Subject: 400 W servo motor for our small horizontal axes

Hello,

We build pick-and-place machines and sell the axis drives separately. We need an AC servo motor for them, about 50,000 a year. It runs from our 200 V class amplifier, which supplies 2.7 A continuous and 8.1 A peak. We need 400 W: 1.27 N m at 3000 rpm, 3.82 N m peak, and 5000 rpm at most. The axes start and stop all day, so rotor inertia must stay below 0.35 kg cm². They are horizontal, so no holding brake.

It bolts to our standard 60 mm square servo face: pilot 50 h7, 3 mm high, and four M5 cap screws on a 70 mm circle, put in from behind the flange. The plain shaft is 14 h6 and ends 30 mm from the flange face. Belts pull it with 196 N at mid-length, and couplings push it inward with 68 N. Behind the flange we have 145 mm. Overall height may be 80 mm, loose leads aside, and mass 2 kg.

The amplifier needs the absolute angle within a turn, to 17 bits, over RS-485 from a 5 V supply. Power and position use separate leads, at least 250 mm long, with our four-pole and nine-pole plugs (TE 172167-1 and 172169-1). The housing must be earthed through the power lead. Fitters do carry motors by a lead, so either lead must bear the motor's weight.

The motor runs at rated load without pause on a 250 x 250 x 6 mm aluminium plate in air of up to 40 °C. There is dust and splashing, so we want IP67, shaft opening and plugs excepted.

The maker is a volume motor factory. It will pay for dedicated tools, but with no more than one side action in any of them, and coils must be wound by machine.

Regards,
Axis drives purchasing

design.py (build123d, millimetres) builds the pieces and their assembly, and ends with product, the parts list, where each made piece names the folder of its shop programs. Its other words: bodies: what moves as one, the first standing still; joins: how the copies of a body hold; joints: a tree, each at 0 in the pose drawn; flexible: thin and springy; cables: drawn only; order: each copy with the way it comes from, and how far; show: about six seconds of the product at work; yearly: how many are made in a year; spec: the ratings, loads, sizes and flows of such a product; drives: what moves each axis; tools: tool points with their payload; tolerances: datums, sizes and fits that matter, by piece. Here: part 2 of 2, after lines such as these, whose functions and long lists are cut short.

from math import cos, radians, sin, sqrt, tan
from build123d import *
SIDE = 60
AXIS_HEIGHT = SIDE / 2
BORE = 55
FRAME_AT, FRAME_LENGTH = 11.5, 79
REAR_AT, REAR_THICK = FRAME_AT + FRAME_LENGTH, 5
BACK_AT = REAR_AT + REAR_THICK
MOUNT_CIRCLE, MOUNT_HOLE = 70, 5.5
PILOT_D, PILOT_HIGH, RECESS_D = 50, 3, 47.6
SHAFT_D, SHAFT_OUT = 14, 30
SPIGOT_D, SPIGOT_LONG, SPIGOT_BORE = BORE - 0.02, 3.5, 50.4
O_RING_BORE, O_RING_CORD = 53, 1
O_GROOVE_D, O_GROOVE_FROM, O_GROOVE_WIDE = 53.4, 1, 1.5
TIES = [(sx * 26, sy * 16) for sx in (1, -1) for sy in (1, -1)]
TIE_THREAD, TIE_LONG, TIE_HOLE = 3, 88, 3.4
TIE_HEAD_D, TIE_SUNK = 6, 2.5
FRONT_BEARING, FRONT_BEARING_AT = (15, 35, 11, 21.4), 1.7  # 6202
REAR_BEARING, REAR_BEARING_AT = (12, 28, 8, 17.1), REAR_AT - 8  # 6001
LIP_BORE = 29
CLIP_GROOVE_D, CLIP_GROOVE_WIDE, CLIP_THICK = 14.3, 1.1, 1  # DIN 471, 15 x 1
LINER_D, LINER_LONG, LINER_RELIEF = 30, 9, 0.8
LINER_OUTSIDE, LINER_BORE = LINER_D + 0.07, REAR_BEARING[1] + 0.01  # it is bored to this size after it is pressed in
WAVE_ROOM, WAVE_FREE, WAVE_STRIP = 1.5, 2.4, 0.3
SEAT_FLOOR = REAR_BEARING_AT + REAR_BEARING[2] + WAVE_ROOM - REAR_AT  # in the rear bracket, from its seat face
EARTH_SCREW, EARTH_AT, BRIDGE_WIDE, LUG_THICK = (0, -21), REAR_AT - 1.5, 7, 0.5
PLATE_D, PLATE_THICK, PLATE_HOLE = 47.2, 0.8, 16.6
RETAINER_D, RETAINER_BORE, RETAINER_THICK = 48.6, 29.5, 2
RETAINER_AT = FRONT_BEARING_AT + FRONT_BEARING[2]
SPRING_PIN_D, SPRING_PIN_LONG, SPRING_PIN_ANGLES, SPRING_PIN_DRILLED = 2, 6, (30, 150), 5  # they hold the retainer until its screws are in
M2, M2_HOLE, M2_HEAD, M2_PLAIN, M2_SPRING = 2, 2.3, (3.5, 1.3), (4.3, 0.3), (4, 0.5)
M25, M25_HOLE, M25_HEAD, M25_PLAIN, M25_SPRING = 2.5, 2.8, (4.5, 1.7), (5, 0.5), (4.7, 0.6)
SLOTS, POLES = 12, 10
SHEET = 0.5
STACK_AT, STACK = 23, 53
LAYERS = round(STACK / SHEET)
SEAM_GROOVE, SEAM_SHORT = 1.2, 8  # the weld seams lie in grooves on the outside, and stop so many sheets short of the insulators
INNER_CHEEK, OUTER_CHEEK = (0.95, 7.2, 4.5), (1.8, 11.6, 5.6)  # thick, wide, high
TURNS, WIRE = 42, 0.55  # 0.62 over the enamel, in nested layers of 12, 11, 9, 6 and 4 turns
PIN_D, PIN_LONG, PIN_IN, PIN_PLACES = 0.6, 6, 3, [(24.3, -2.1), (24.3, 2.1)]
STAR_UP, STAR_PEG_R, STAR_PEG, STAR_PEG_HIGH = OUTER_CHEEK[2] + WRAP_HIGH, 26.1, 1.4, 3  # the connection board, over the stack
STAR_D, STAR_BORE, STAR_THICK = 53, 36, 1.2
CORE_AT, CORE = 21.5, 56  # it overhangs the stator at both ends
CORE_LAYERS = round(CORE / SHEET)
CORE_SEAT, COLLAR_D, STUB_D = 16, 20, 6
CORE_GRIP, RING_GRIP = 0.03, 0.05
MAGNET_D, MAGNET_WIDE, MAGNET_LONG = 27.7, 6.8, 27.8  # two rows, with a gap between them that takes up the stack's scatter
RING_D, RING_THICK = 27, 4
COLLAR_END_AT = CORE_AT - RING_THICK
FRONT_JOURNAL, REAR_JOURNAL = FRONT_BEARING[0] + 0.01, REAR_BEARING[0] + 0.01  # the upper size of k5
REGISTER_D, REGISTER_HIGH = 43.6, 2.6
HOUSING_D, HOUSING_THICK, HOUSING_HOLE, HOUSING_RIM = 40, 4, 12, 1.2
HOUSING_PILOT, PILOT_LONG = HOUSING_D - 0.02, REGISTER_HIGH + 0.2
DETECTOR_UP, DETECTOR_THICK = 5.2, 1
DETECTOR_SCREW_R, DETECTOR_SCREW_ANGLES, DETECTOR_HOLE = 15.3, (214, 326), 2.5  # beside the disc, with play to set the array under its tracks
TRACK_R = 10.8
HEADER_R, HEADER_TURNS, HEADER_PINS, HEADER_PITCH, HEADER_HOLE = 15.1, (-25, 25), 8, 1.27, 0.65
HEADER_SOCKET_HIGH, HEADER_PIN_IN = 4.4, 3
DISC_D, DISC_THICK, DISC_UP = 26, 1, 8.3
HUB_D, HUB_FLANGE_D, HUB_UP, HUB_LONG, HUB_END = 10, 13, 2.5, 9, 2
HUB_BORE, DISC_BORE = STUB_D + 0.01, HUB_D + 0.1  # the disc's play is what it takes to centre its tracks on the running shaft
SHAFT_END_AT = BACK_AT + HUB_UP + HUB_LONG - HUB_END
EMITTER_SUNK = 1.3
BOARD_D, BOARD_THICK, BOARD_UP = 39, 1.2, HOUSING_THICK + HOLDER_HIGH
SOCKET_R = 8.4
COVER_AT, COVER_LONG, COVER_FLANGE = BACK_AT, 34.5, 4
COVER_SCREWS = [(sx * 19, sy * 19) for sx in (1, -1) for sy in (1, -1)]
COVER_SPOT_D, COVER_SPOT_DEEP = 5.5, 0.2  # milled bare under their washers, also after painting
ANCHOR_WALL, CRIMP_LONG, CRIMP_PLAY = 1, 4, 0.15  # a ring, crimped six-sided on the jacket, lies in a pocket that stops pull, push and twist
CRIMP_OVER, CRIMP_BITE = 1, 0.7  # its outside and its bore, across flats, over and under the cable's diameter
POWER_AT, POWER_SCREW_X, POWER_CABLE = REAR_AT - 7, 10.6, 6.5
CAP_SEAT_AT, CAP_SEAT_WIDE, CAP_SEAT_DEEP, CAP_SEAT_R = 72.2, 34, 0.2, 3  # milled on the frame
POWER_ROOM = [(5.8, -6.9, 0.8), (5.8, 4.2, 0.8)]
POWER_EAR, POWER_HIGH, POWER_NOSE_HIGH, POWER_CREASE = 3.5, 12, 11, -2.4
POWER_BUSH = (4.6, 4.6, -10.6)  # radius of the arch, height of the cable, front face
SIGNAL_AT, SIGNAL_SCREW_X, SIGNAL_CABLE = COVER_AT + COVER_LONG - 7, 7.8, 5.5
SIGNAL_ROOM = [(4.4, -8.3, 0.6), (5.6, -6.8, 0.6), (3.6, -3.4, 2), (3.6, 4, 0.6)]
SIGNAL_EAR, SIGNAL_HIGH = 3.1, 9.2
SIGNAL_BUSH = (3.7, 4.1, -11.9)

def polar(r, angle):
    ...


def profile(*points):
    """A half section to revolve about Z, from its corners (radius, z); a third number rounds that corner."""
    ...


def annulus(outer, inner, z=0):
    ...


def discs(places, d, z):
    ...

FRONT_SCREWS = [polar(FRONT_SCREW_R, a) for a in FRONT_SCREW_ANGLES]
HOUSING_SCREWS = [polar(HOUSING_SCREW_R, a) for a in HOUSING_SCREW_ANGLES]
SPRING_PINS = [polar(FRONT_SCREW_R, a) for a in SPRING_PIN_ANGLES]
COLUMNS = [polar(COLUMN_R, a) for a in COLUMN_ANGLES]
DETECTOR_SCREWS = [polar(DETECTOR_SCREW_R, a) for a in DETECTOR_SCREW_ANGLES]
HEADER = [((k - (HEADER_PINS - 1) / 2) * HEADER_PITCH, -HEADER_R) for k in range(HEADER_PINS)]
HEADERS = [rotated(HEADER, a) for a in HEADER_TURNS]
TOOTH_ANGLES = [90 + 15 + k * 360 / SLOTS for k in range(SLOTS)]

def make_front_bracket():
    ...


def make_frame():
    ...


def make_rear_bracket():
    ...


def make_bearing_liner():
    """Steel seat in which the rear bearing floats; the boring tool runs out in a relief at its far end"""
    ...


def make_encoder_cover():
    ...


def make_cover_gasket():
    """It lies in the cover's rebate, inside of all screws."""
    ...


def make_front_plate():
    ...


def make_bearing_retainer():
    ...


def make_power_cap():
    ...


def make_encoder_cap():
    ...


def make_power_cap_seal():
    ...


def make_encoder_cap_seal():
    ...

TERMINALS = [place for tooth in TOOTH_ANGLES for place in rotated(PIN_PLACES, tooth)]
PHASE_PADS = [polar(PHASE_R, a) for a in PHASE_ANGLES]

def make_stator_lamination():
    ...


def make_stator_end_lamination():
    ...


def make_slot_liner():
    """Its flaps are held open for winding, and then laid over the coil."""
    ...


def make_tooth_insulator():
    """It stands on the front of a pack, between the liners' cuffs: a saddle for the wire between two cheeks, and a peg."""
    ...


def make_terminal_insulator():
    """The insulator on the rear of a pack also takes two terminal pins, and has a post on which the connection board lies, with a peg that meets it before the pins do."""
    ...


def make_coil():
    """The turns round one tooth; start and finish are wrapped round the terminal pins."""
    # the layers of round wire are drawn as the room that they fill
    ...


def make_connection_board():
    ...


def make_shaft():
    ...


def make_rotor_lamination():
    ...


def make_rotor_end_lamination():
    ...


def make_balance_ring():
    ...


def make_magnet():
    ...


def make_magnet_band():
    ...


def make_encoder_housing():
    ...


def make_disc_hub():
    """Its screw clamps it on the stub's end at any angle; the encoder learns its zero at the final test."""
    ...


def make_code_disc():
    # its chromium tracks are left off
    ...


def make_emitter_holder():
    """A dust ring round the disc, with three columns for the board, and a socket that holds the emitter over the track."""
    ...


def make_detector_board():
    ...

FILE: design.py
def make_encoder_board():
    with BuildPart() as part:
        extrude(discs([(0, 0)], BOARD_D, 0), BOARD_THICK)
        extrude(discs(COLUMNS, 2.2, 0), BOARD_THICK, mode=Mode.SUBTRACT)
        extrude(discs(HEADERS[0] + HEADERS[1], HEADER_HOLE, 0), BOARD_THICK, mode=Mode.SUBTRACT)
        extrude(discs([(-1.27, -TRACK_R), (1.27, -TRACK_R)], 0.9, 0), BOARD_THICK, mode=Mode.SUBTRACT)
    return part.part


# ---------------------------------------------------------------- bought parts

def ball_track(bore, outside, width, land):
    """Radius of the circle on which the balls run, and a ball's."""
    return (bore + outside) / 4, (outside - bore) * 0.14


def inner_ring(bore, outside, width, land):
    track, ball = ball_track(bore, outside, width, land)
    with BuildPart() as part:
        extrude(annulus(land, bore), width)
        with Locations((0, 0, width / 2)), PolarLocations(track, 8):
            Sphere(ball)
    return part.part


def outer_ring(bore, outside, width, land):
    """With its two seals."""
    track, ball = ball_track(bore, outside, width, land)
    with BuildPart() as part:
        extrude(annulus(outside, land + 0.5), width)
        chamfer(part.edges().sort_by(SortBy.LENGTH)[-2:], 0.3)
        with Locations((0, 0, width / 2)):
            Torus(track, ball + 0.02, mode=Mode.SUBTRACT)
            Cylinder(track + ball / 2, width - 2, mode=Mode.SUBTRACT)
    return part.part


def pan_screw(d, long, head, *washers):
    """A pan head screw with a cross recess. It bears on z = 0, with its captive washers if it has any; long counts from under the head."""
    (head_d, head_high), under = head, sum(high for _, high in washers)
    r, tip, top = d / 2, under - long, under + head_high
    with BuildPart() as part:
        revolve(profile((0, tip), (r * 0.76, tip), (r, tip + r * 0.24), (r, under), (0, under)), Axis.Z)
        with BuildSketch(Plane.XZ) as section:
            with Locations((0, under)):
                Rectangle(head_d / 2, head_high, align=Align.MIN)
            fillet(section.vertices().sort_by_distance((head_d / 2, top, 0))[0], head_high * 0.55)
        revolve(axis=Axis.Z)
        z = 0
        for outside, high in washers:
            revolve(profile((r, z), (outside / 2, z), (outside / 2, z + high - 0.1), (head_d / 2 - 0.2, z + high - 0.1), (head_d / 2 - 0.2, z + high), (r, z + high)), Axis.Z)
            z += high
        for plane in (Plane.XZ, Plane.YZ):
            with BuildSketch(plane):
                Polygon((-d * 0.55, top), (-d * 0.15, top - head_high * 0.7), (d * 0.15, top - head_high * 0.7), (d * 0.55, top), align=None)
            extrude(amount=d * 0.11, both=True, mode=Mode.SUBTRACT)
    return part.part


def make_o_ring():
    with BuildPart() as part:
        Torus((O_RING_BORE + O_RING_CORD) / 2, O_RING_CORD / 2)
    return part.part


def make_spring_pin():
    """Slotted, and drawn a little larger than its holes."""
    r = SPRING_PIN_D / 2 + 0.02
    with BuildPart() as part:
        extrude(annulus(2 * r, 2 * r - 0.8), SPRING_PIN_LONG)
        chamfer(part.edges().filter_by(GeomType.CIRCLE).sort_by(SortBy.RADIUS)[-2:], 0.25)
        Box(r + 1, 0.3, SPRING_PIN_LONG, align=(Align.MIN, Align.CENTER, Align.MIN), mode=Mode.SUBTRACT)
    return part.part


def make_terminal_pin():
    with BuildPart() as part:
        revolve(profile((0, 0), (0.15, 0), (PIN_D / 2, 0.4), (PIN_D / 2, PIN_LONG - 0.4), (0.15, PIN_LONG), (0, PIN_LONG)), Axis.Z)
    return part.part


def make_circlip():
    with BuildPart() as part:
        with BuildSketch():
            with Locations((0, -0.5)):
                Circle(CLIP_GROOVE_D / 2 + 1.7)
            with Locations((-2.3, 8.6), (2.3, 8.6)):
                Circle(1.7)
                Circle(0.85, mode=Mode.SUBTRACT)
            Circle(CLIP_GROOVE_D / 2, mode=Mode.SUBTRACT)
            Rectangle(1.4, 12, align=(Align.CENTER, Align.MIN), mode=Mode.SUBTRACT)
        extrude(amount=CLIP_THICK)
    return part.part


def make_wave_washer():
    """Three waves, drawn a little higher than their room."""
    rise = WAVE_ROOM + 0.2 - WAVE_STRIP
    with BuildPart() as part:
        for start in (0, 180):
            sections = []
            for angle in range(start, start + 181, 10):
                with BuildSketch(Plane.XZ.rotated((0, 0, angle)), mode=Mode.PRIVATE) as section:
                    with Locations((12.4, rise * (1 - cos(radians(3 * angle))) / 2)):
                        Rectangle(2.6, WAVE_STRIP, align=(Align.CENTER, Align.MIN))
                sections.append(section.sketch)
            loft(sections, ruled=True)
    return part.part


def make_emitter():
    """A 3 mm lamp, with its flange on z = 0 and its leads below."""
    with BuildPart() as part:
        extrude(discs([(0, 0)], 3, 0), 5.16)
        fillet(part.edges().sort_by(Axis.Z)[-1], 1.35)
        extrude(discs([(0, 0)], 3.8, 0), 1)
        extrude(discs([(-1.27, 0), (1.27, 0)], 0.5, 0), -2.5)
    return part.part


def make_header():
    """Stacking header, with a spacer on the detector board and one under its socket."""
    gap = BOARD_UP - HEADER_SOCKET_HIGH - DETECTOR_UP - DETECTOR_THICK
    with BuildPart() as part:
        with Locations((0, -HEADER_R, 0.5), (0, -HEADER_R, gap - 0.7)):
            Box(HEADER_PINS * HEADER_PITCH, 2.1, 1)
        extrude(discs(HEADER, 0.45, gap + HEADER_PIN_IN), -HEADER_PIN_IN - gap - DETECTOR_THICK - 0.8)
    return part.part


def make_header_socket():
    """It hangs under the encoder board, which lies on z = 0."""
    with BuildPart() as part:
        with Locations((0, -HEADER_R, -HEADER_SOCKET_HIGH / 2)):
            Box(HEADER_PINS * HEADER_PITCH + 0.4, 1.8, HEADER_SOCKET_HIGH)
        extrude(discs(HEADER, 0.45, -HEADER_SOCKET_HIGH), HEADER_PIN_IN + 0.6, mode=Mode.SUBTRACT)
        extrude(discs(HEADER, 0.45, 0), BOARD_THICK + 1.2)
    return part.part


def make_encoder_socket():
    with BuildPart() as part:
        Box(7, 3, 4.3, align=(Align.CENTER, Align.CENTER, Align.MIN))
        with Locations((0, 0, 1)):
            Box(6.1, 2.1, 4, align=(Align.CENTER, Align.CENTER, Align.MIN), mode=Mode.SUBTRACT)
    return part.part


def make_board_plug():
    with BuildPart() as part:
        Box(6.12, 2.12, 3.4, align=(Align.CENTER, Align.CENTER, Align.MIN))
        with Locations((0, 0, 3.4)):
            Box(7, 2.8, 1.6, align=(Align.CENTER, Align.CENTER, Align.MIN))
    return part.part


def make_earth_lug():
    with BuildPart() as part:
        with BuildSketch():
            Circle(M25_PLAIN[0] / 2)
            Rectangle(2.2, 5.2, align=(Align.CENTER, Align.MAX))
            Circle(M25_HOLE / 2, mode=Mode.SUBTRACT)
        extrude(amount=LUG_THICK)
        with BuildSketch(Plane.XZ.offset(2.8)):
            with Locations((0, 1.3)):
                Circle(1.25)
                Circle(0.8, mode=Mode.SUBTRACT)
        extrude(amount=2.4)
    return part.part


def crimp_ring(cable):
    """Closed on a lead's jacket in a six-sided die, along Y, with a corner up."""
    with BuildPart() as part:
        with BuildSketch(Plane.XZ):
            RegularPolygon((cable + CRIMP_OVER) / 2, 6, major_radius=False, rotation=90)
            RegularPolygon((cable - CRIMP_BITE) / 2, 6, major_radius=False, rotation=90, mode=Mode.SUBTRACT)
        extrude(amount=-CRIMP_LONG)
    return part.part


def lead_plug(rows):
    """A Mini-Universal MATE-N-LOK plug along X, with rows x rows silos, one of them keyed, and a latch."""
    pitch = 4.14
    side = rows * pitch + 1.5
    with BuildPart() as part:
        Box(14, side, side, align=(Align.MIN, Align.CENTER, Align.CENTER))
        with BuildSketch(Plane.YZ.offset(14)):
            with GridLocations(pitch, pitch, rows, rows):
                Circle(1.8)
            with Locations(((rows - 1) * pitch / 2, (rows - 1) * pitch / 2)):
                Rectangle(3.6, 3.6)
            with GridLocations(pitch, pitch, rows, rows):
                Circle(1.2, mode=Mode.SUBTRACT)
        extrude(amount=9.7)
        with BuildSketch(Plane.XZ.shift_origin((0, 0, side / 2))):
            Polygon((9, 0), (11, 0), (11, 1.5), (18, 1.5), (18, 0.5), (20, 1.5), (20, 2.7), (4, 2.7), (4, 1.5), (9, 1.5), align=None)
        extrude(amount=1.7, both=True)
    return part.part


def make_cable_tie():
    """Round both leads, which run along X, one above the other."""
    with BuildPart() as part:
        with BuildSketch(Plane.YZ):
            SlotOverall(POWER_CABLE + SIGNAL_CABLE + 2, POWER_CABLE + 1.8, rotation=90)
            SlotOverall(POWER_CABLE + SIGNAL_CABLE + 0.2, POWER_CABLE, rotation=90, mode=Mode.SUBTRACT)
            with Locations((POWER_CABLE / 2 + 2, 0)):
                Rectangle(3.4, 4)
        extrude(amount=1.25, both=True)
    return part.part


# ---------------------------------------------------------------- assembly

AXIS = Location(Plane(origin=(0, 0, AXIS_HEIGHT), x_dir=(-1, 0, 0), z_dir=(0, 1, 0)))
FLIP = Rot(180, 0, 0)
TIE_PLACE = (61.7, 169.7, 20.5)
POWER_END, SIGNAL_END = (175, 199, 4.9), (205, 153, 7)
POWER_HEADING, SIGNAL_HEADING = 24, -20
POWER_BASE = SIDE - CAP_SEAT_DEEP
POWER_Z, SIGNAL_Z = POWER_BASE + POWER_BUSH[1], SIDE + SIGNAL_BUSH[1]
POWER_CRIMP_AT, SIGNAL_CRIMP_AT = POWER_AT + POWER_ROOM[0][1] + CRIMP_PLAY, SIGNAL_AT + SIGNAL_ROOM[0][1] + CRIMP_PLAY
STACK_END_AT, CORE_END_AT = STACK_AT + STACK, CORE_AT + CORE
STAR_AT = STACK_END_AT + STAR_UP


def at(station, place=(0, 0), turn=0):
    return AXIS * Pos(*place, station) * Rot(0, 0, turn)


def point(station, place=(0, 0)):
    return [round(v, 2) for v in at(station, place).position]


if __name__ == "__main__":
    stator_lamination, stator_end_lamination, rotor_lamination = make_stator_lamination(), make_stator_end_lamination(), make_rotor_lamination()
    slot_liner, tooth_insulator, terminal_insulator, terminal_pin = make_slot_liner(), make_tooth_insulator(), make_terminal_insulator(), make_terminal_pin()
    coil, magnet, balance_ring, o_ring, spring_pin = make_coil(), make_magnet(), make_balance_ring(), make_o_ring(), make_spring_pin()
    header, header_socket = make_header(), make_header_socket()
    tie_screw, retainer_screw = pan_screw(TIE_THREAD, TIE_LONG, (5.6, 2.4)), pan_screw(M2, 16, M2_HEAD, M2_SPRING)
    board_screw, detector_screw = (pan_screw(M2, long, M2_HEAD, M2_PLAIN, M2_SPRING) for long in (18, 6))
    sems, short_sems = (pan_screw(M25, long, M25_HEAD, M25_PLAIN, M25_SPRING) for long in (8, 5))
    stack_middle = STACK_AT + STACK / 2
    assembly = Compound(children=[
        at(FRAME_AT) * make_frame(),  # Frame-1
        at(0) * make_front_bracket(),  # Front bracket-1
        at(REAR_AT) * make_rear_bracket(),  # Rear bracket-1
        at(REAR_AT + SEAT_FLOOR - LINER_LONG) * make_bearing_liner(),  # Bearing liner-1
        at(FRAME_AT + O_GROOVE_FROM + O_GROOVE_WIDE / 2) * o_ring,  # O-ring-1
        at(REAR_AT - O_GROOVE_FROM - O_GROOVE_WIDE / 2) * o_ring,  # O-ring-2
        *[at(BACK_AT - TIE_SUNK, place) * tie_screw for place in TIES],  # Tie screw, thread lock
        at(0, turn=180) * FLIP * make_front_plate(),  # Front plate-1
        at(RETAINER_AT) * make_bearing_retainer(),  # Bearing retainer-1
        *[at(-PLATE_THICK, place) * FLIP * retainer_screw for place in FRONT_SCREWS],  # Retainer screw, thread lock
        *[at(RETAINER_AT + RETAINER_THICK - SPRING_PIN_LONG, place) * spring_pin for place in SPRING_PINS],  # Spring pin
        at(FRONT_BEARING_AT) * outer_ring(*FRONT_BEARING),  # Front bearing outer ring-1
        at(FRONT_BEARING_AT) * inner_ring(*FRONT_BEARING),  # Front bearing inner ring-1
        at(REAR_BEARING_AT) * outer_ring(*REAR_BEARING),  # Rear bearing outer ring-1
        at(REAR_BEARING_AT) * inner_ring(*REAR_BEARING),  # Rear bearing inner ring-1
        at(FRONT_BEARING_AT - CLIP_THICK) * make_circlip(),  # Circlip-1
        at(REAR_AT + SEAT_FLOOR - WAVE_ROOM - 0.1) * make_wave_washer(),  # Wave washer-1
        *[at(STACK_AT + k * SHEET, turn=a) * stator_lamination for a in TOOTH_ANGLES for k in range(LAYERS - 1)],  # Stator lamination
        *[at(STACK_END_AT - SHEET, turn=a) * stator_end_lamination for a in TOOTH_ANGLES],  # Stator end lamination
        *[at(stack_middle, turn=a) * side * slot_liner for a in TOOTH_ANGLES for side in (Pos(), FLIP)],  # Slot liner
        *[at(STACK_AT, turn=a) * FLIP * tooth_insulator for a in TOOTH_ANGLES],  # Tooth insulator
        *[at(STACK_END_AT, turn=a) * terminal_insulator for a in TOOTH_ANGLES],  # Terminal insulator
        *[at(STACK_END_AT + OUTER_CHEEK[2] - PIN_IN, place) * terminal_pin for place in TERMINALS],  # Terminal pin
        *[at(stack_middle, turn=a) * coil for a in TOOTH_ANGLES],  # Stator coil
        at(STAR_AT) * make_connection_board(),  # Connection board-1
        at(0) * make_shaft(),  # Shaft-1
        *[at(station) * balance_ring for station in (COLLAR_END_AT, CORE_END_AT)],  # Balance ring
        *[at(CORE_AT + k * SHEET) * rotor_lamination for k in range(CORE_LAYERS - 1)],  # Rotor lamination
        at(CORE_END_AT - SHEET) * make_rotor_end_lamination(),  # Rotor end lamination-1
        *[at(station, turn=k * 360 / POLES) * magnet for station in (CORE_AT, CORE_END_AT - MAGNET_LONG) for k in range(POLES)],  # Rotor magnet
        at(CORE_AT) * make_magnet_band(),  # Magnet band-1
        at(BACK_AT) * make_encoder_housing(),  # Encoder housing-1
        *[at(BACK_AT + HOUSING_THICK, place) * sems for place in HOUSING_SCREWS],  # Housing screw
        at(BACK_AT + DETECTOR_UP) * make_detector_board(),  # Detector board-1
        *[at(BACK_AT + DETECTOR_UP + DETECTOR_THICK, place) * detector_screw for place in DETECTOR_SCREWS],  # Detector screw, thread lock
        *[at(BACK_AT + DETECTOR_UP + DETECTOR_THICK, turn=a) * header for a in HEADER_TURNS],  # Pin header
        at(BACK_AT + HUB_UP) * make_disc_hub(),  # Disc hub-1
        at(BACK_AT + DISC_UP) * make_code_disc(),  # Encoder disc-1
        at(BACK_AT + HUB_UP + HUB_LONG) * sems,  # Hub screw, thread lock-1
        at(BACK_AT + HOUSING_THICK) * make_emitter_holder(),  # Emitter holder-1
        at(BACK_AT + BOARD_UP - EMITTER_SUNK + 1, (0, -TRACK_R)) * FLIP * make_emitter(),  # Emitter-1
        at(BACK_AT + BOARD_UP) * make_encoder_board(),  # Encoder board-1
        *[at(BACK_AT + BOARD_UP, turn=a) * header_socket for a in HEADER_TURNS],  # Header socket
        *[at(BACK_AT + BOARD_UP + BOARD_THICK, place) * board_screw for place in COLUMNS],  # Board screw, thread lock
        at(BACK_AT + BOARD_UP + BOARD_THICK, (0, SOCKET_R)) * make_encoder_socket(),  # Encoder socket-1
        at(BACK_AT + BOARD_UP + BOARD_THICK + 1, (0, SOCKET_R)) * make_board_plug(),  # Board plug-1
        at(BACK_AT) * make_cover_gasket(),  # Cover gasket-1
        at(COVER_AT) * make_encoder_cover(),  # Encoder cover-1
        *[at(COVER_AT + COVER_FLANGE - COVER_SPOT_DEEP, place) * sems for place in COVER_SCREWS],  # Cover screw
        at(EARTH_AT, EARTH_SCREW, turn=90) * FLIP * make_earth_lug(),  # Earth lug-1
        at(EARTH_AT - LUG_THICK, EARTH_SCREW) * FLIP * short_sems,  # Earth screw-1
        Pos(0, POWER_AT, POWER_BASE) * make_power_cap_seal(),  # Power cap seal-1
        Pos(0, POWER_CRIMP_AT, POWER_Z) * crimp_ring(POWER_CABLE),  # Power lead crimp ring-1
        Pos(0, POWER_AT, POWER_BASE) * make_power_cap(),  # Power cap-1
        Pos(0, SIGNAL_AT, SIDE) * make_encoder_cap_seal(),  # Encoder cap seal-1
        Pos(0, SIGNAL_CRIMP_AT, SIGNAL_Z) * crimp_ring(SIGNAL_CABLE),  # Encoder lead crimp ring-1
        Pos(0, SIGNAL_AT, SIDE) * make_encoder_cap(),  # Encoder cap-1
        *[Pos(side * x, y, z) * sems for x, y, z in ((POWER_SCREW_X, POWER_AT, POWER_BASE + POWER_EAR), (SIGNAL_SCREW_X, SIGNAL_AT, SIDE + SIGNAL_EAR)) for side in (1, -1)],  # Cap screw, thread lock
        Pos(*TIE_PLACE) * Rot(-18, 18, 0) * make_cable_tie(),  # Cable tie-1
        Pos(*POWER_END) * Rot(0, 0, POWER_HEADING) * lead_plug(2),  # Power plug-1
        Pos(*SIGNAL_END) * Rot(0, 0, SIGNAL_HEADING) * lead_plug(3),  # Encoder plug-1
    ])


def numbers(name, count, first=1):
    return [f"{name}-{k}" for k in range(first, first + count)]


def threaded(male, d, start, end):
    return {"male": male, "d": d, "pitch": {2: 0.4, 2.5: 0.45, 3: 0.5, 5: 0.8}[d], "from": list(start), "to": list(end)}


def sems_screw(d, long, *washers):
    kinds = "spring and plain washers" if len(washers) == 2 else "spring washer"
    return {"bought": f"pan head screw M{d}x{long} with captive {kinds}, JIS B 1188", "material": "steel C10C", "finish": "nickel",
            "threads": [threaded(True, d, (0, 0, 0), (0, 0, sum(high for _, high in washers) - long))]}


def made(name, material, finish, **more):
    return {name: {"folder": name.lower().replace(" ", "_"), "material": material, "finish": finish, **more}}


def toleranced(datums, *features):
    return {"general": "ISO 2768-mK", "datums": [list(datum) for datum in datums], "features": list(features)}


def fit(d, z, size, **more):
    """A round face about the piece's axis."""
    return {"at": [d / 2, 0, z], "size": size, **more}


def level(r, z, band):
    """A plane face across the axis, held to plus or minus band from the first datum."""
    return {"at": [r, 0, z], "place": band}


def lead(d, finish, points, start, end):
    """A cable through points, with its directions at both ends."""
    ways = [start, *[Vector(b) - Vector(a) for a, b in zip(points, points[2:])], end]
    return {"d": d, "finish": finish, "through": [["stator", list(p), [round(v, 3) for v in Vector(w).normalized()]] for p, w in zip(points, ways)]}


POWER_JACKET_AT, SIGNAL_JACKET_AT = POWER_CRIMP_AT + CRIMP_LONG, SIGNAL_CRIMP_AT + CRIMP_LONG
POWER_WAY = [(0, POWER_JACKET_AT, POWER_Z), (0, 72, POWER_Z), (0, 62.5, 72.5), (-1, 62, 86), (-5, 73.5, 98.5), (-7, 89, 99.5), (-7, 110.5, 93.5), (-4, 134, 81.5), (2, 153, 66),
             (15, 165, 44), (39.5, 169, 26.5), (60.7, 168.8, 17.9), (99.5, 171.5, 8), (128.5, 180.5, 3.6), POWER_END]
SIGNAL_WAY = [(0, SIGNAL_JACKET_AT, SIGNAL_Z), (0, 110.5, SIGNAL_Z), (2, 101.5, 72.5), (2.5, 99, 86.5), (0.5, 111, 95), (0, 127.5, 91), (3.5, 149.5, 77.5), (10, 166, 62), (25.5, 170.5, 42),
              (42, 171, 31.5), (62.8, 170.8, 23.6), (105, 173, 14), (156, 171.5, 7), SIGNAL_END]
CORE_D = 1.6
# The power lead's cores bend down through the slot, pass between two terminal pins, and lie in the rear bracket's hollow. The phases come down square on their pads.
# The earth goes the long way round, with 78 mm against their 38 to 56, so that it is the last to be strained
PHASE_WAYS = {
    "red plastic": [(-1.9, POWER_JACKET_AT, 65), (-2, 84.1, 63.8), (-2.3, 86, 60.7), (-2.9, 86.1, 55), (-4.8, 87.4, 51.6), (-10, 89.3, 48.4), (-14.5, 89.7, 44), (-16.8, 87.7, 41.3)],
    "black plastic": [(-0.5, POWER_JACKET_AT, 62.9), (-0.6, 84, 61.8), (-0.8, 85.9, 59), (-1.3, 86.2, 53.9), (-3.1, 87, 50.5), (-8, 89.4, 46.8), (-13.2, 90.9, 43.6), (-17.3, 90.1, 39.7),
                      (-19.2, 87.6, 36.5)],
    "white plastic": [(0.7, POWER_JACKET_AT, 65.7), (0.7, 84.2, 64.5), (0.7, 86.1, 61.4), (0.6, 86.3, 54.5), (-1.7, 88.3, 50.7), (-7.2, 91, 49.1), (-13.9, 91.1, 46.9), (-18.6, 91, 41.9),
                      (-20.3, 89.9, 34.8), (-20.5, 87.6, 31.3)]}
EARTH_WAY = [(1.9, POWER_JACKET_AT, 63.6), (2, 84, 62.5), (2.3, 85.9, 59.7), (2.9, 86.2, 54.5), (5, 87, 51.4), (10.7, 88, 48.4), (17.5, 89.5, 44.1), (22.9, 90.4, 36), (23.1, 90.1, 23.9),
             (17.5, 88.9, 14.4), (11, 88, 10.1), point(EARTH_AT - 1.3, (-5.2, EARTH_SCREW[1]))]
PLUG_AT = BACK_AT + BOARD_UP + BOARD_THICK + 6
# Station and height of the loop in the encoder's cores, which lets the cover come off far enough to pull the board plug
SERVICE_LOOP = [(126.4, 46), (126.4, 23), (124, 20.6), (121.6, 23), (121.6, 36), (PLUG_AT, AXIS_HEIGHT + SOCKET_R)]

STATOR_STACKS = [[*numbers("Stator lamination", LAYERS - 1, 1 + k * (LAYERS - 1)), f"Stator end lamination-{k + 1}"] for k in range(SLOTS)]
ROTOR_STACK = [*numbers("Rotor lamination", CORE_LAYERS - 1), "Rotor end lamination-1"]
MAGNETS = numbers("Rotor magnet", 2 * POLES)
FRONT, BEHIND, ABOVE = [0, -1, 0], [0, 1, 0], [0, 0, 1]


def put(copies, way=None, travel=10, **more):
    return {"put": [copies] if isinstance(copies, str) else copies, **({"from": way, "travel": travel} if way else {}), **more}


def outward(angle):
    x, y = polar(1, angle)
    return [round(-x, 4), 0, round(y, 4)]


def pack(name, sheets):
    """The die stacks and locks the sheets stroke by stroke, from the end sheet on, so that a pack leaves the press as one part."""
    end, *rest = reversed(sheets)
    return {"group": name, "steps": [put(end), *[put(sheet, FRONT, 2) for sheet in rest]]}


def wound_tooth(k):
    """A segment is insulated and wound by itself. The winder wraps start and finish round the pins, where they are dip soldered."""
    return {"group": f"tooth {k + 1}", "steps": [
        put(f"@pack {k + 1}"), put(f"Tooth insulator-{k + 1}", FRONT, 5), put(f"Terminal insulator-{k + 1}", BEHIND, 5), put(numbers("Terminal pin", 2, 2 * k + 1), BEHIND, 5),
        put(f"Slot liner-{2 * k + 1}", outward(TOOTH_ANGLES[k] + 90), 8), put(f"Slot liner-{2 * k + 2}", outward(TOOTH_ANGLES[k] - 90), 8),
        put(f"Stator coil-{k + 1}", in_place="wound")]}


def capped(name, first_screw):
    """A lead's seal, crimp ring and cap, and the cap's two screws."""
    return [put(f"{name} cap seal-1", ABOVE, 8), put(f"{name} lead crimp ring-1", ABOVE, 10), put(f"{name} cap-1", ABOVE, 12),
            put(numbers("Cap screw, thread lock", 2, first_screw), ABOVE, 18)]


product = {
    "name": "AC servo motor, 400 W",
    "yearly": 50000,
    "pieces": {
        **made("Frame", "aluminium 6063-T6", "black paint", threads=[threaded(False, M25, (x, SIDE / 2 - CAP_SEAT_DEEP, POWER_AT - FRAME_AT), (x, sqrt(BORE**2 / 4 - x**2), POWER_AT - FRAME_AT))
                                                                     for x in (POWER_SCREW_X, -POWER_SCREW_X)]),
        **made("Front bracket", "aluminium A380", "aluminium"),
        **made("Rear bracket", "aluminium A380", "black paint"),
        **made("Encoder cover", "aluminium A380", "black paint"),
        **made("Bearing liner", "free-cutting steel 11SMnPb30", "steel"),
        **made("Front plate", "steel DC01", "zinc steel"),
        **made("Bearing retainer", "structural steel S355", "zinc steel"),
        **made("Shaft", "steel C45", "steel"),
        **made("Stator lamination", "electrical steel M400-50A", "steel"),
        **made("Stator end lamination", "electrical steel M400-50A", "steel"),
        **made("Rotor lamination", "electrical steel M400-50A", "steel"),
        **made("Rotor end lamination", "electrical steel M400-50A", "steel"),
        **made("Balance ring", "brass C360", "brass"),
        **made("Slot liner", "PET", "white plastic"),
        **made("Tooth insulator", "PBT-GF30 V0", "white plastic"),
        **made("Terminal insulator", "PBT-GF30 V0", "white plastic"),
        **made("Connection board", "FR4", "green plastic"),
        **made("Encoder housing", "aluminium A380", "aluminium"),
        **made("Disc hub", "aluminium 6061-T6", "aluminium"),
        **made("Emitter holder", "PBT-GF30 V0", "black plastic"),
        **made("Detector board", "FR4", "green plastic"),
        **made("Encoder board", "FR4", "green plastic"),
        **made("Cover gasket", "rubber NBR", "black rubber"),
        **made("Power cap", "PBT-GF30 V0", "black plastic"),
        **made("Encoder cap", "PBT-GF30 V0", "black plastic"),
        **made("Power cap seal", "rubber NBR", "black rubber"),
        **made("Encoder cap seal", "rubber NBR", "black rubber"),
        "Stator coil": {"bought": f"enamelled copper wire {WIRE} mm, 0.62 over the enamel, 5.6 m, wound in {TURNS} turns and varnished", "material": "copper", "finish": "copper", "grams": 12.8},
        "Terminal pin": {"bought": f"terminal pin {PIN_D} x {PIN_LONG}, pointed, with a knurled shank", "material": "phosphor bronze", "finish": "tin"},
        "Rotor magnet": {"bought": f"sintered NdFeB magnet N42SH, loaf {MAGNET_WIDE} x 3.1 x {MAGNET_LONG}", "material": "neodymium magnet", "finish": "nickel", "grams": 4.2},
        "Magnet band": {"bought": "glass-fibre banding tape with epoxy resin, 0.15 mm", "material": "glass fibre", "finish": "#c9b26b plastic", "grams": 1.4},
        # clearance class C3 leaves both bearings play on their k5 seats, also with the rotor warm
        # their seals don't touch the inner rings, so they add no drag or heat
        **{f"{name} bearing {ring} ring": {"bought": f"deep groove ball bearing {code}-2RZ C3, {size[0]} x {size[1]} x {size[2]}", "material": "bearing steel 100Cr6", "finish": "steel"}
           for name, code, size in (("Front", 6202, FRONT_BEARING), ("Rear", 6001, REAR_BEARING)) for ring in ("outer", "inner")},
        "Circlip": {"bought": "circlip DIN 471 15x1", "material": "spring steel", "finish": "blackened steel", "flexible": True},
        "Wave washer": {"bought": f"wave spring washer 27.4 x 22.2 x {WAVE_STRIP}, 3 waves, {WAVE_FREE} high, 35 N at {WAVE_ROOM} mm", "material": "spring steel", "finish": "blackened steel", "flexible": True},
        "Spring pin": {"bought": f"slotted spring pin ISO 8752, {SPRING_PIN_D} x {SPRING_PIN_LONG}", "material": "spring steel", "finish": "blackened steel"},
        "O-ring": {"bought": f"ORING {O_RING_BORE}x{O_RING_CORD}", "material": "rubber NBR"},
        "Tie screw, thread lock": {"bought": f"motor through bolt M3x{TIE_LONG}, pan head, class 8.8", "material": "bolt steel 23MnB4", "finish": "zinc steel",
                      "threads": [threaded(True, TIE_THREAD, (0, 0, 12 - TIE_LONG), (0, 0, -TIE_LONG))]},
        "Retainer screw, thread lock": sems_screw(M2, 16, M2_SPRING),
        "Board screw, thread lock": sems_screw(M2, 18, M2_PLAIN, M2_SPRING),
        "Detector screw, thread lock": sems_screw(M2, 6, M2_PLAIN, M2_SPRING),
        **{name: sems_screw(M25, 8, M25_PLAIN, M25_SPRING) for name in ("Housing screw", "Hub screw, thread lock", "Cover screw")},
        "Cap screw, thread lock": sems_screw(M25, 8, M25_PLAIN, M25_SPRING),  # its coat also seals the tapped hole, which goes through
        "Earth screw": sems_screw(M25, 5, M25_PLAIN, M25_SPRING),

        "Earth lug": {"bought": "crimp ring terminal M2.5, 5 x 7.7, for 0.75 mm2", "material": "copper", "finish": "tin"},
        **{f"{name} lead crimp ring": {"bought": f"hexagon crimp ring for the jacket of a {d} mm cable, {CRIMP_LONG} wide", "material": "brass", "finish": "tin"}
           for name, d in (("Power", POWER_CABLE), ("Encoder", SIGNAL_CABLE))},
        "Encoder disc": {"bought": "glass code disc 26 x 1, chromium tracks of 256, 255 and 240 lines", "material": "glass", "finish": "clear"},
        "Emitter": {"bought": "infrared LED 3 mm with collimating lens, 850 nm, 20 mA, rated to 125 C", "material": "epoxy", "finish": "clear", "grams": 0.15},
        "Pin header": {"bought": "stacking pin header 1 x 8, pitch 1.27", "material": "PBT", "finish": "black plastic", "grams": 0.3},
        "Header socket": {"bought": "socket strip 1 x 8, pitch 1.27, 4.4 high", "material": "PBT", "finish": "black plastic", "grams": 0.2},
        "Encoder socket": {"bought": "socket Molex Pico-Clasp 501331-0507, 5 poles, 50 V 1 A, rated to 105 C", "material": "PA6", "finish": "white plastic", "grams": 0.1},
        "Board plug": {"bought": "plug Molex Pico-Clasp 501330-0500, 5 poles, 50 V 1 A, rated to 105 C", "material": "PA6", "finish": "white plastic", "grams": 0.1},
        "Power plug": {"bought": "plug TE 172167-1, 4 poles, 600 V 9 A", "material": "PA6", "finish": "white plastic", "grams": 3},
        "Encoder plug": {"bought": "plug TE 172169-1, 9 poles, for 5 V and RS-485", "material": "PA6", "finish": "white plastic", "grams": 5},
        "Cable tie": {"bought": "cable tie 2.5 x 100", "material": "PA6", "finish": "black plastic", "flexible": True},
    },
    "bodies": {
        "stator": ["Frame-1"],
        "rotor": ["Shaft-1", "Front bearing inner ring-1", "Rear bearing inner ring-1", "Circlip-1", *numbers("Balance ring", 2), *ROTOR_STACK, *MAGNETS, "Magnet band-1",
                  "Disc hub-1", "Encoder disc-1", "Hub screw, thread lock-1"],
    },
    "joins": [
        # each sheet's pegs are pressed into the pits of the next, in the die
        *[[a, b, "press"] for stack in (*STATOR_STACKS, ROTOR_STACK) for a, b in zip(stack, stack[1:])],
        *[[a[n], b[n], "weld"] for a, b in zip(STATOR_STACKS, STATOR_STACKS[1:] + STATOR_STACKS[:1]) for n in (SEAM_SHORT, -1 - SEAM_SHORT)],
        *[[stack[LAYERS // 2], "Frame-1", "glue"] for stack in STATOR_STACKS],
        # impregnating varnish bonds liners, insulators and coils
        *[[copy, f"Stator coil-{k + 1}", "glue"] for k in range(SLOTS) for copy in (*numbers("Slot liner", 2, 2 * k + 1), f"Tooth insulator-{k + 1}", f"Terminal insulator-{k + 1}")],
        *[[f"{name} insulator-{k + 1}", stack[end], "glue"] for k, stack in enumerate(STATOR_STACKS) for name, end in (("Tooth", 0), ("Terminal", -1))],
        *[[pin, other, how] for k, pin in enumerate(numbers("Terminal pin", 2 * SLOTS))
          for other, how in ((f"Terminal insulator-{k // 2 + 1}", "press"), (f"Stator coil-{k // 2 + 1}", "solder"), ("Connection board-1", "solder"))],
        *[[copy, "Shaft-1", "press"] for copy in (*ROTOR_STACK, *numbers("Balance ring", 2), "Front bearing inner ring-1", "Rear bearing inner ring-1")],
        *[[pin, other, "press"] for pin in numbers("Spring pin", 2) for other in ("Front bracket-1", "Bearing retainer-1")],
        *[[magnet, f"Balance ring-{k // POLES + 1}", "glue"] for k, magnet in enumerate(MAGNETS)],
        *[[magnet, "Magnet band-1", "glue"] for magnet in MAGNETS],
        ["Circlip-1", "Shaft-1", "snap"],
        ["Bearing liner-1", "Rear bracket-1", "press"],
        ["Encoder disc-1", "Disc hub-1", "glue"],
        *[[copy, "Detector board-1", "solder"] for copy in numbers("Pin header", 2)],
        *[[copy, "Encoder board-1", "solder"] for copy in (*numbers("Header socket", 2), "Emitter-1", "Encoder socket-1")],
        ["Board plug-1", "Encoder socket-1", "press"],
    ],
    "joints": [{"name": "shaft", "type": "hinge", "on": "stator", "moves": "rotor", "at": point(0), "axis": FRONT}],
    # 0.47 N m/A: 1.27 N m at 2.7 A, 3.82 N m at 8.1 A; 3000 rpm rated, 5000 rpm at most
    "drives": [{"joint": "shaft", "by": ["Stator coil-1", "Rotor magnet-1"], "rated": 1.27, "peak": 3.82, "speed": 30000, "brake": False}],
    # Supply, all from the servo amplifier, which is left out:
    #   U, V, W   200 V class, 2.7 A rated, 8.1 A peak: power plug 1 to 3, power lead (4 x 0.75 mm2), connection board, terminal pins, twelve coils in star (1.6 ohm a phase)
    #   earth     power plug 4, power lead, lug and earth screw on the rear bracket, whose bare seat face the tie screws clamp on the frame's;
    #             the cover screws join the encoder cover to that bracket, on bare spots and in bare threads
    #   5 V       0.1 A: encoder plug, encoder lead (2 pairs, shield), board plug, encoder board, headers, detector board, whose array regulates the emitter's current
    #   data      RS-485 pair of the encoder lead, to the amplifier's position input
    # There is no brake, fan or stop button. The amplifier holds the fuses and limits the current, and its safe torque off input cuts U, V and W.
    # Cores and jackets of both leads are rated to 105 C
    "cables": [
        lead(POWER_CABLE, "black rubber", POWER_WAY, FRONT, (*polar(1, POWER_HEADING), 0)),
        lead(SIGNAL_CABLE, "black rubber", SIGNAL_WAY, FRONT, (*polar(1, SIGNAL_HEADING), 0)),
        *[lead(CORE_D, colour, [*way, point(STAR_AT + STAR_THICK, pad)], BEHIND, FRONT) for (colour, way), pad in zip(PHASE_WAYS.items(), PHASE_PADS)],
        lead(CORE_D, "green plastic", EARTH_WAY, BEHIND, (-1, 0, 0)),
        *[lead(0.8, colour, [(0.8 * k, SIGNAL_JACKET_AT, SIGNAL_Z), *[(0.8 * k, SIGNAL_AT, SIDE - down) for down in (0, 7)],
                             *[(k, y, z) for y, z in SERVICE_LOOP]], BEHIND, FRONT)
          for k, colour in zip(range(-2, 3), ("white plastic", "blue plastic", "grey plastic", "black plastic", "red plastic"))],
    ],
    "order": [
        put("Frame-1"),
        *[step for k, stack in enumerate(STATOR_STACKS) for step in (pack(f"pack {k + 1}", stack), wound_tooth(k))],
        # the teeth are closed on a mandrel whose key lies in a slot's mouth, and welded there; the board is soldered on, and all is varnished
        {"group": "wound stator", "steps": [put("@tooth 1"), *[put(f"@tooth {k + 1}", BEHIND, 76) for k in range(1, SLOTS)], put("Connection board-1", BEHIND, 6)]},
        put("@wound stator", BEHIND, 82),  # held and clocked by that mandrel, down to the ledge, with the frame warmed to 200 C and 0.14 of play
        # the power lead comes with its seal and ring on; its cores go through the slot, the phases are soldered to the board, and the earth gets its lug
        *capped("Power", 1),
        pack("rotor pack", ROTOR_STACK),
        {"group": "front end", "steps": [put("Front bracket-1"), put(["Front bearing outer ring-1", "Front bearing inner ring-1"], BEHIND, 15), put("Bearing retainer-1", BEHIND, 5),
                                         put(numbers("Spring pin", 2), BEHIND, 8), put("O-ring-1", BEHIND, 6)]},
        {"group": "drive end", "steps": [
            put("Shaft-1"), put("Balance ring-1", BEHIND, 90), put("@rotor pack", BEHIND, 88), put("Balance ring-2", BEHIND, 32),
            *[put(magnet, outward(k * 360 / POLES), 5) for k, magnet in enumerate(MAGNETS)], put("Magnet band-1", in_place="wound"),
            put(["Rear bearing outer ring-1", "Rear bearing inner ring-1"], BEHIND, 25),
            put("@front end", FRONT, 48),  # pressed on by the bearing's inner ring
            put("Circlip-1", FRONT, 34), put("Front plate-1", FRONT, 32), put(numbers("Retainer screw, thread lock", 3), FRONT, 20)]},
        put("@drive end", FRONT, 100),
        # the earth core reaches out of the frame, so its lug is screwed on with the bracket lying beside it
        {"group": "rear end", "steps": [put("Rear bracket-1"), put("Bearing liner-1", FRONT, 11), put("O-ring-2", FRONT, 8), put("Wave washer-1", FRONT, 11),
                                        put("Earth lug-1", FRONT, 8), put("Earth screw-1", FRONT, 12)]},
        put("@rear end", BEHIND, 25),
        put(numbers("Tie screw, thread lock", 4), BEHIND, 95),
        put("Encoder housing-1", BEHIND, 12),
        put(numbers("Housing screw", 2), BEHIND, 12),
        {"group": "detector", "steps": [put("Detector board-1"), put(numbers("Pin header", 2), BEHIND, 4)]},
        put("@detector", BEHIND, 12),
        put("Disc hub-1", BEHIND, 10),
        put("Hub screw, thread lock-1", BEHIND, 10),
        # the shaft turns under a camera while the disc is nudged in its glue until its tracks run true to 0.005; then ultraviolet light cures the glue
        put("Encoder disc-1", BEHIND, 10),
        # the detector board is shifted on its posts until the three tracks' signals are in phase, and is screwed tight there
        put(numbers("Detector screw, thread lock", 2), BEHIND, 12),
        put("Emitter holder-1", BEHIND, 18),
        {"group": "main board", "steps": [put("Encoder board-1"), put(["Emitter-1", *numbers("Header socket", 2)], FRONT, 4), put("Encoder socket-1", BEHIND, 3)]},
        put("@main board", BEHIND, 8),
        put(numbers("Board screw, thread lock", 3), BEHIND, 20),
        {"group": "cover", "steps": [put("Encoder cover-1"), put("Cover gasket-1", FRONT, 3), *capped("Encoder", 3)]},
        put("Board plug-1", BEHIND, 6),
        put("@cover", BEHIND, 25),
        put(numbers("Cover screw", 4), BEHIND, 38),
        put(["Power plug-1", "Encoder plug-1"], ABOVE, 15),
        put("Cable tie-1", in_place="tied"),
    ],
    "show": [{"move": {"shaft": 90}, "seconds": 0.6}, {"move": {"shaft": 180}, "seconds": 0.6},
             {"move": {"shaft": 1620}, "seconds": 2.6, "steady": True}, {"move": {"shaft": 0}, "seconds": 2.2}],
    # the mounting face as its standard has it, the seats that keep rotor and encoder central, the press fits, and the lengths from the front bearing
    # to the wave washer's room and the code disc; bands count from the sizes as drawn
    "tolerances": {
        "Front bracket": toleranced([(SIDE / 2 - 1.2, 0, FRAME_AT), (SPIGOT_D / 2, 0, FRAME_AT + 0.5)],
                                    fit(SPIGOT_D, FRAME_AT + 0.5, "h6"), fit(O_GROOVE_D, FRAME_AT + O_GROOVE_FROM + O_GROOVE_WIDE / 2, "h9"),
                                    fit(FRONT_BEARING[1], 7, "H7", position=0.02, ra=0.8), fit(PILOT_D, -PILOT_HIGH / 2, "h7", position=0.03),
                                    level(LIP_BORE / 2 + 1.5, FRONT_BEARING_AT, 0.03), level(PILOT_D / 2 + 2, 0, 0.05)),
        "Frame": toleranced([(0, SIDE / 2 - 1, 0), (BORE / 2, 0, FRAME_LENGTH / 2)], fit(BORE, FRAME_LENGTH / 2, "H7"), level(SIDE / 2 - 1, FRAME_LENGTH, 0.05)),
        "Rear bracket": toleranced([(SIDE / 2 - 1.2, 0, 0), (SPIGOT_D / 2, 0, -0.5)],
                                   fit(SPIGOT_D, -0.5, "h6"), fit(O_GROOVE_D, -O_GROOVE_FROM - O_GROOVE_WIDE / 2, "h9"), fit(LINER_D, SEAT_FLOOR - LINER_LONG / 2, "H7", position=0.02),
                                   fit(HOUSING_D, REAR_THICK + 1, "H7", position=0.03), fit(REGISTER_D, REAR_THICK + 1, "h9"),
                                   level(12, SEAT_FLOOR, 0.03), level(HOUSING_D / 2 - 3, REAR_THICK, 0.05)),
        # the liner's bore is made and gauged in the rear bracket, true to its spigot
        "Bearing liner": toleranced([(LINER_OUTSIDE / 2, 0, LINER_LONG / 2)], fit(LINER_OUTSIDE, LINER_LONG / 2, "h6"), fit(LINER_BORE, LINER_LONG / 2, "H6", ra=0.8)),
        "Balance ring": toleranced([(RING_D / 2 - 2, 0, 0)], fit(CORE_SEAT - RING_GRIP, RING_THICK / 2, "H6")),
        "Shaft": toleranced([(COLLAR_D / 2 - 0.8, 0, RETAINER_AT), (FRONT_JOURNAL / 2, 0, 7)],
                            fit(SHAFT_D, -SHAFT_OUT / 2, "h6", position=0.02, ra=0.8), fit(FRONT_JOURNAL, 7, "h5", ra=0.4), fit(-CORE_SEAT, CORE_AT + CORE / 2, "h6"),
                            fit(REAR_JOURNAL, REAR_BEARING_AT + 4, "h5", position=0.01, ra=0.4), fit(STUB_D, SHAFT_END_AT - 3, "h6", position=0.01),
                            level(-REAR_BEARING[0] / 2 - 1, REAR_BEARING_AT, 0.05), level(STUB_D / 2 - 1, SHAFT_END_AT, 0.05)),
        "Encoder housing": toleranced([(12, 0, 0), (HOUSING_PILOT / 2, 0, 1.5)], fit(HOUSING_PILOT, 1.5, "h7"),
                                      {"at": [*polar(DETECTOR_SCREW_R + 1.6, DETECTOR_SCREW_ANGLES[0]), DETECTOR_UP], "place": 0.1}),
        "Disc hub": toleranced([(HUB_BORE / 2 - 0.8, 0, HUB_LONG - HUB_END), (HUB_BORE / 2, 0, 3)], fit(HUB_BORE, 3, "H7"), fit(HUB_D, HUB_LONG - 1.5, "h8", position=0.03),
                               level(HUB_D / 2 + 0.8, DISC_UP - HUB_UP, 0.05)),
    },
    "tools": [{"on": "Shaft-1", "at": point(-SHAFT_OUT / 2), "payload_kg": 20}],  # 196 N across the middle of the shaft end
    "spec": {"grams": 1800, "volts": 200, "watts": 400, "rpm": 3000, "mates": [["Front bracket-1", f"PCD {MOUNT_CIRCLE}"]],
             "loads": [{"on": "Shaft-1", "newtons": 196, "way": [0, 0, -1], "at": point(-SHAFT_OUT / 2)}, {"on": "Shaft-1", "newtons": 68, "way": BEHIND, "at": point(-SHAFT_OUT)},
                       {"joint": "shaft", "newton_metres": 3.82}]},
}
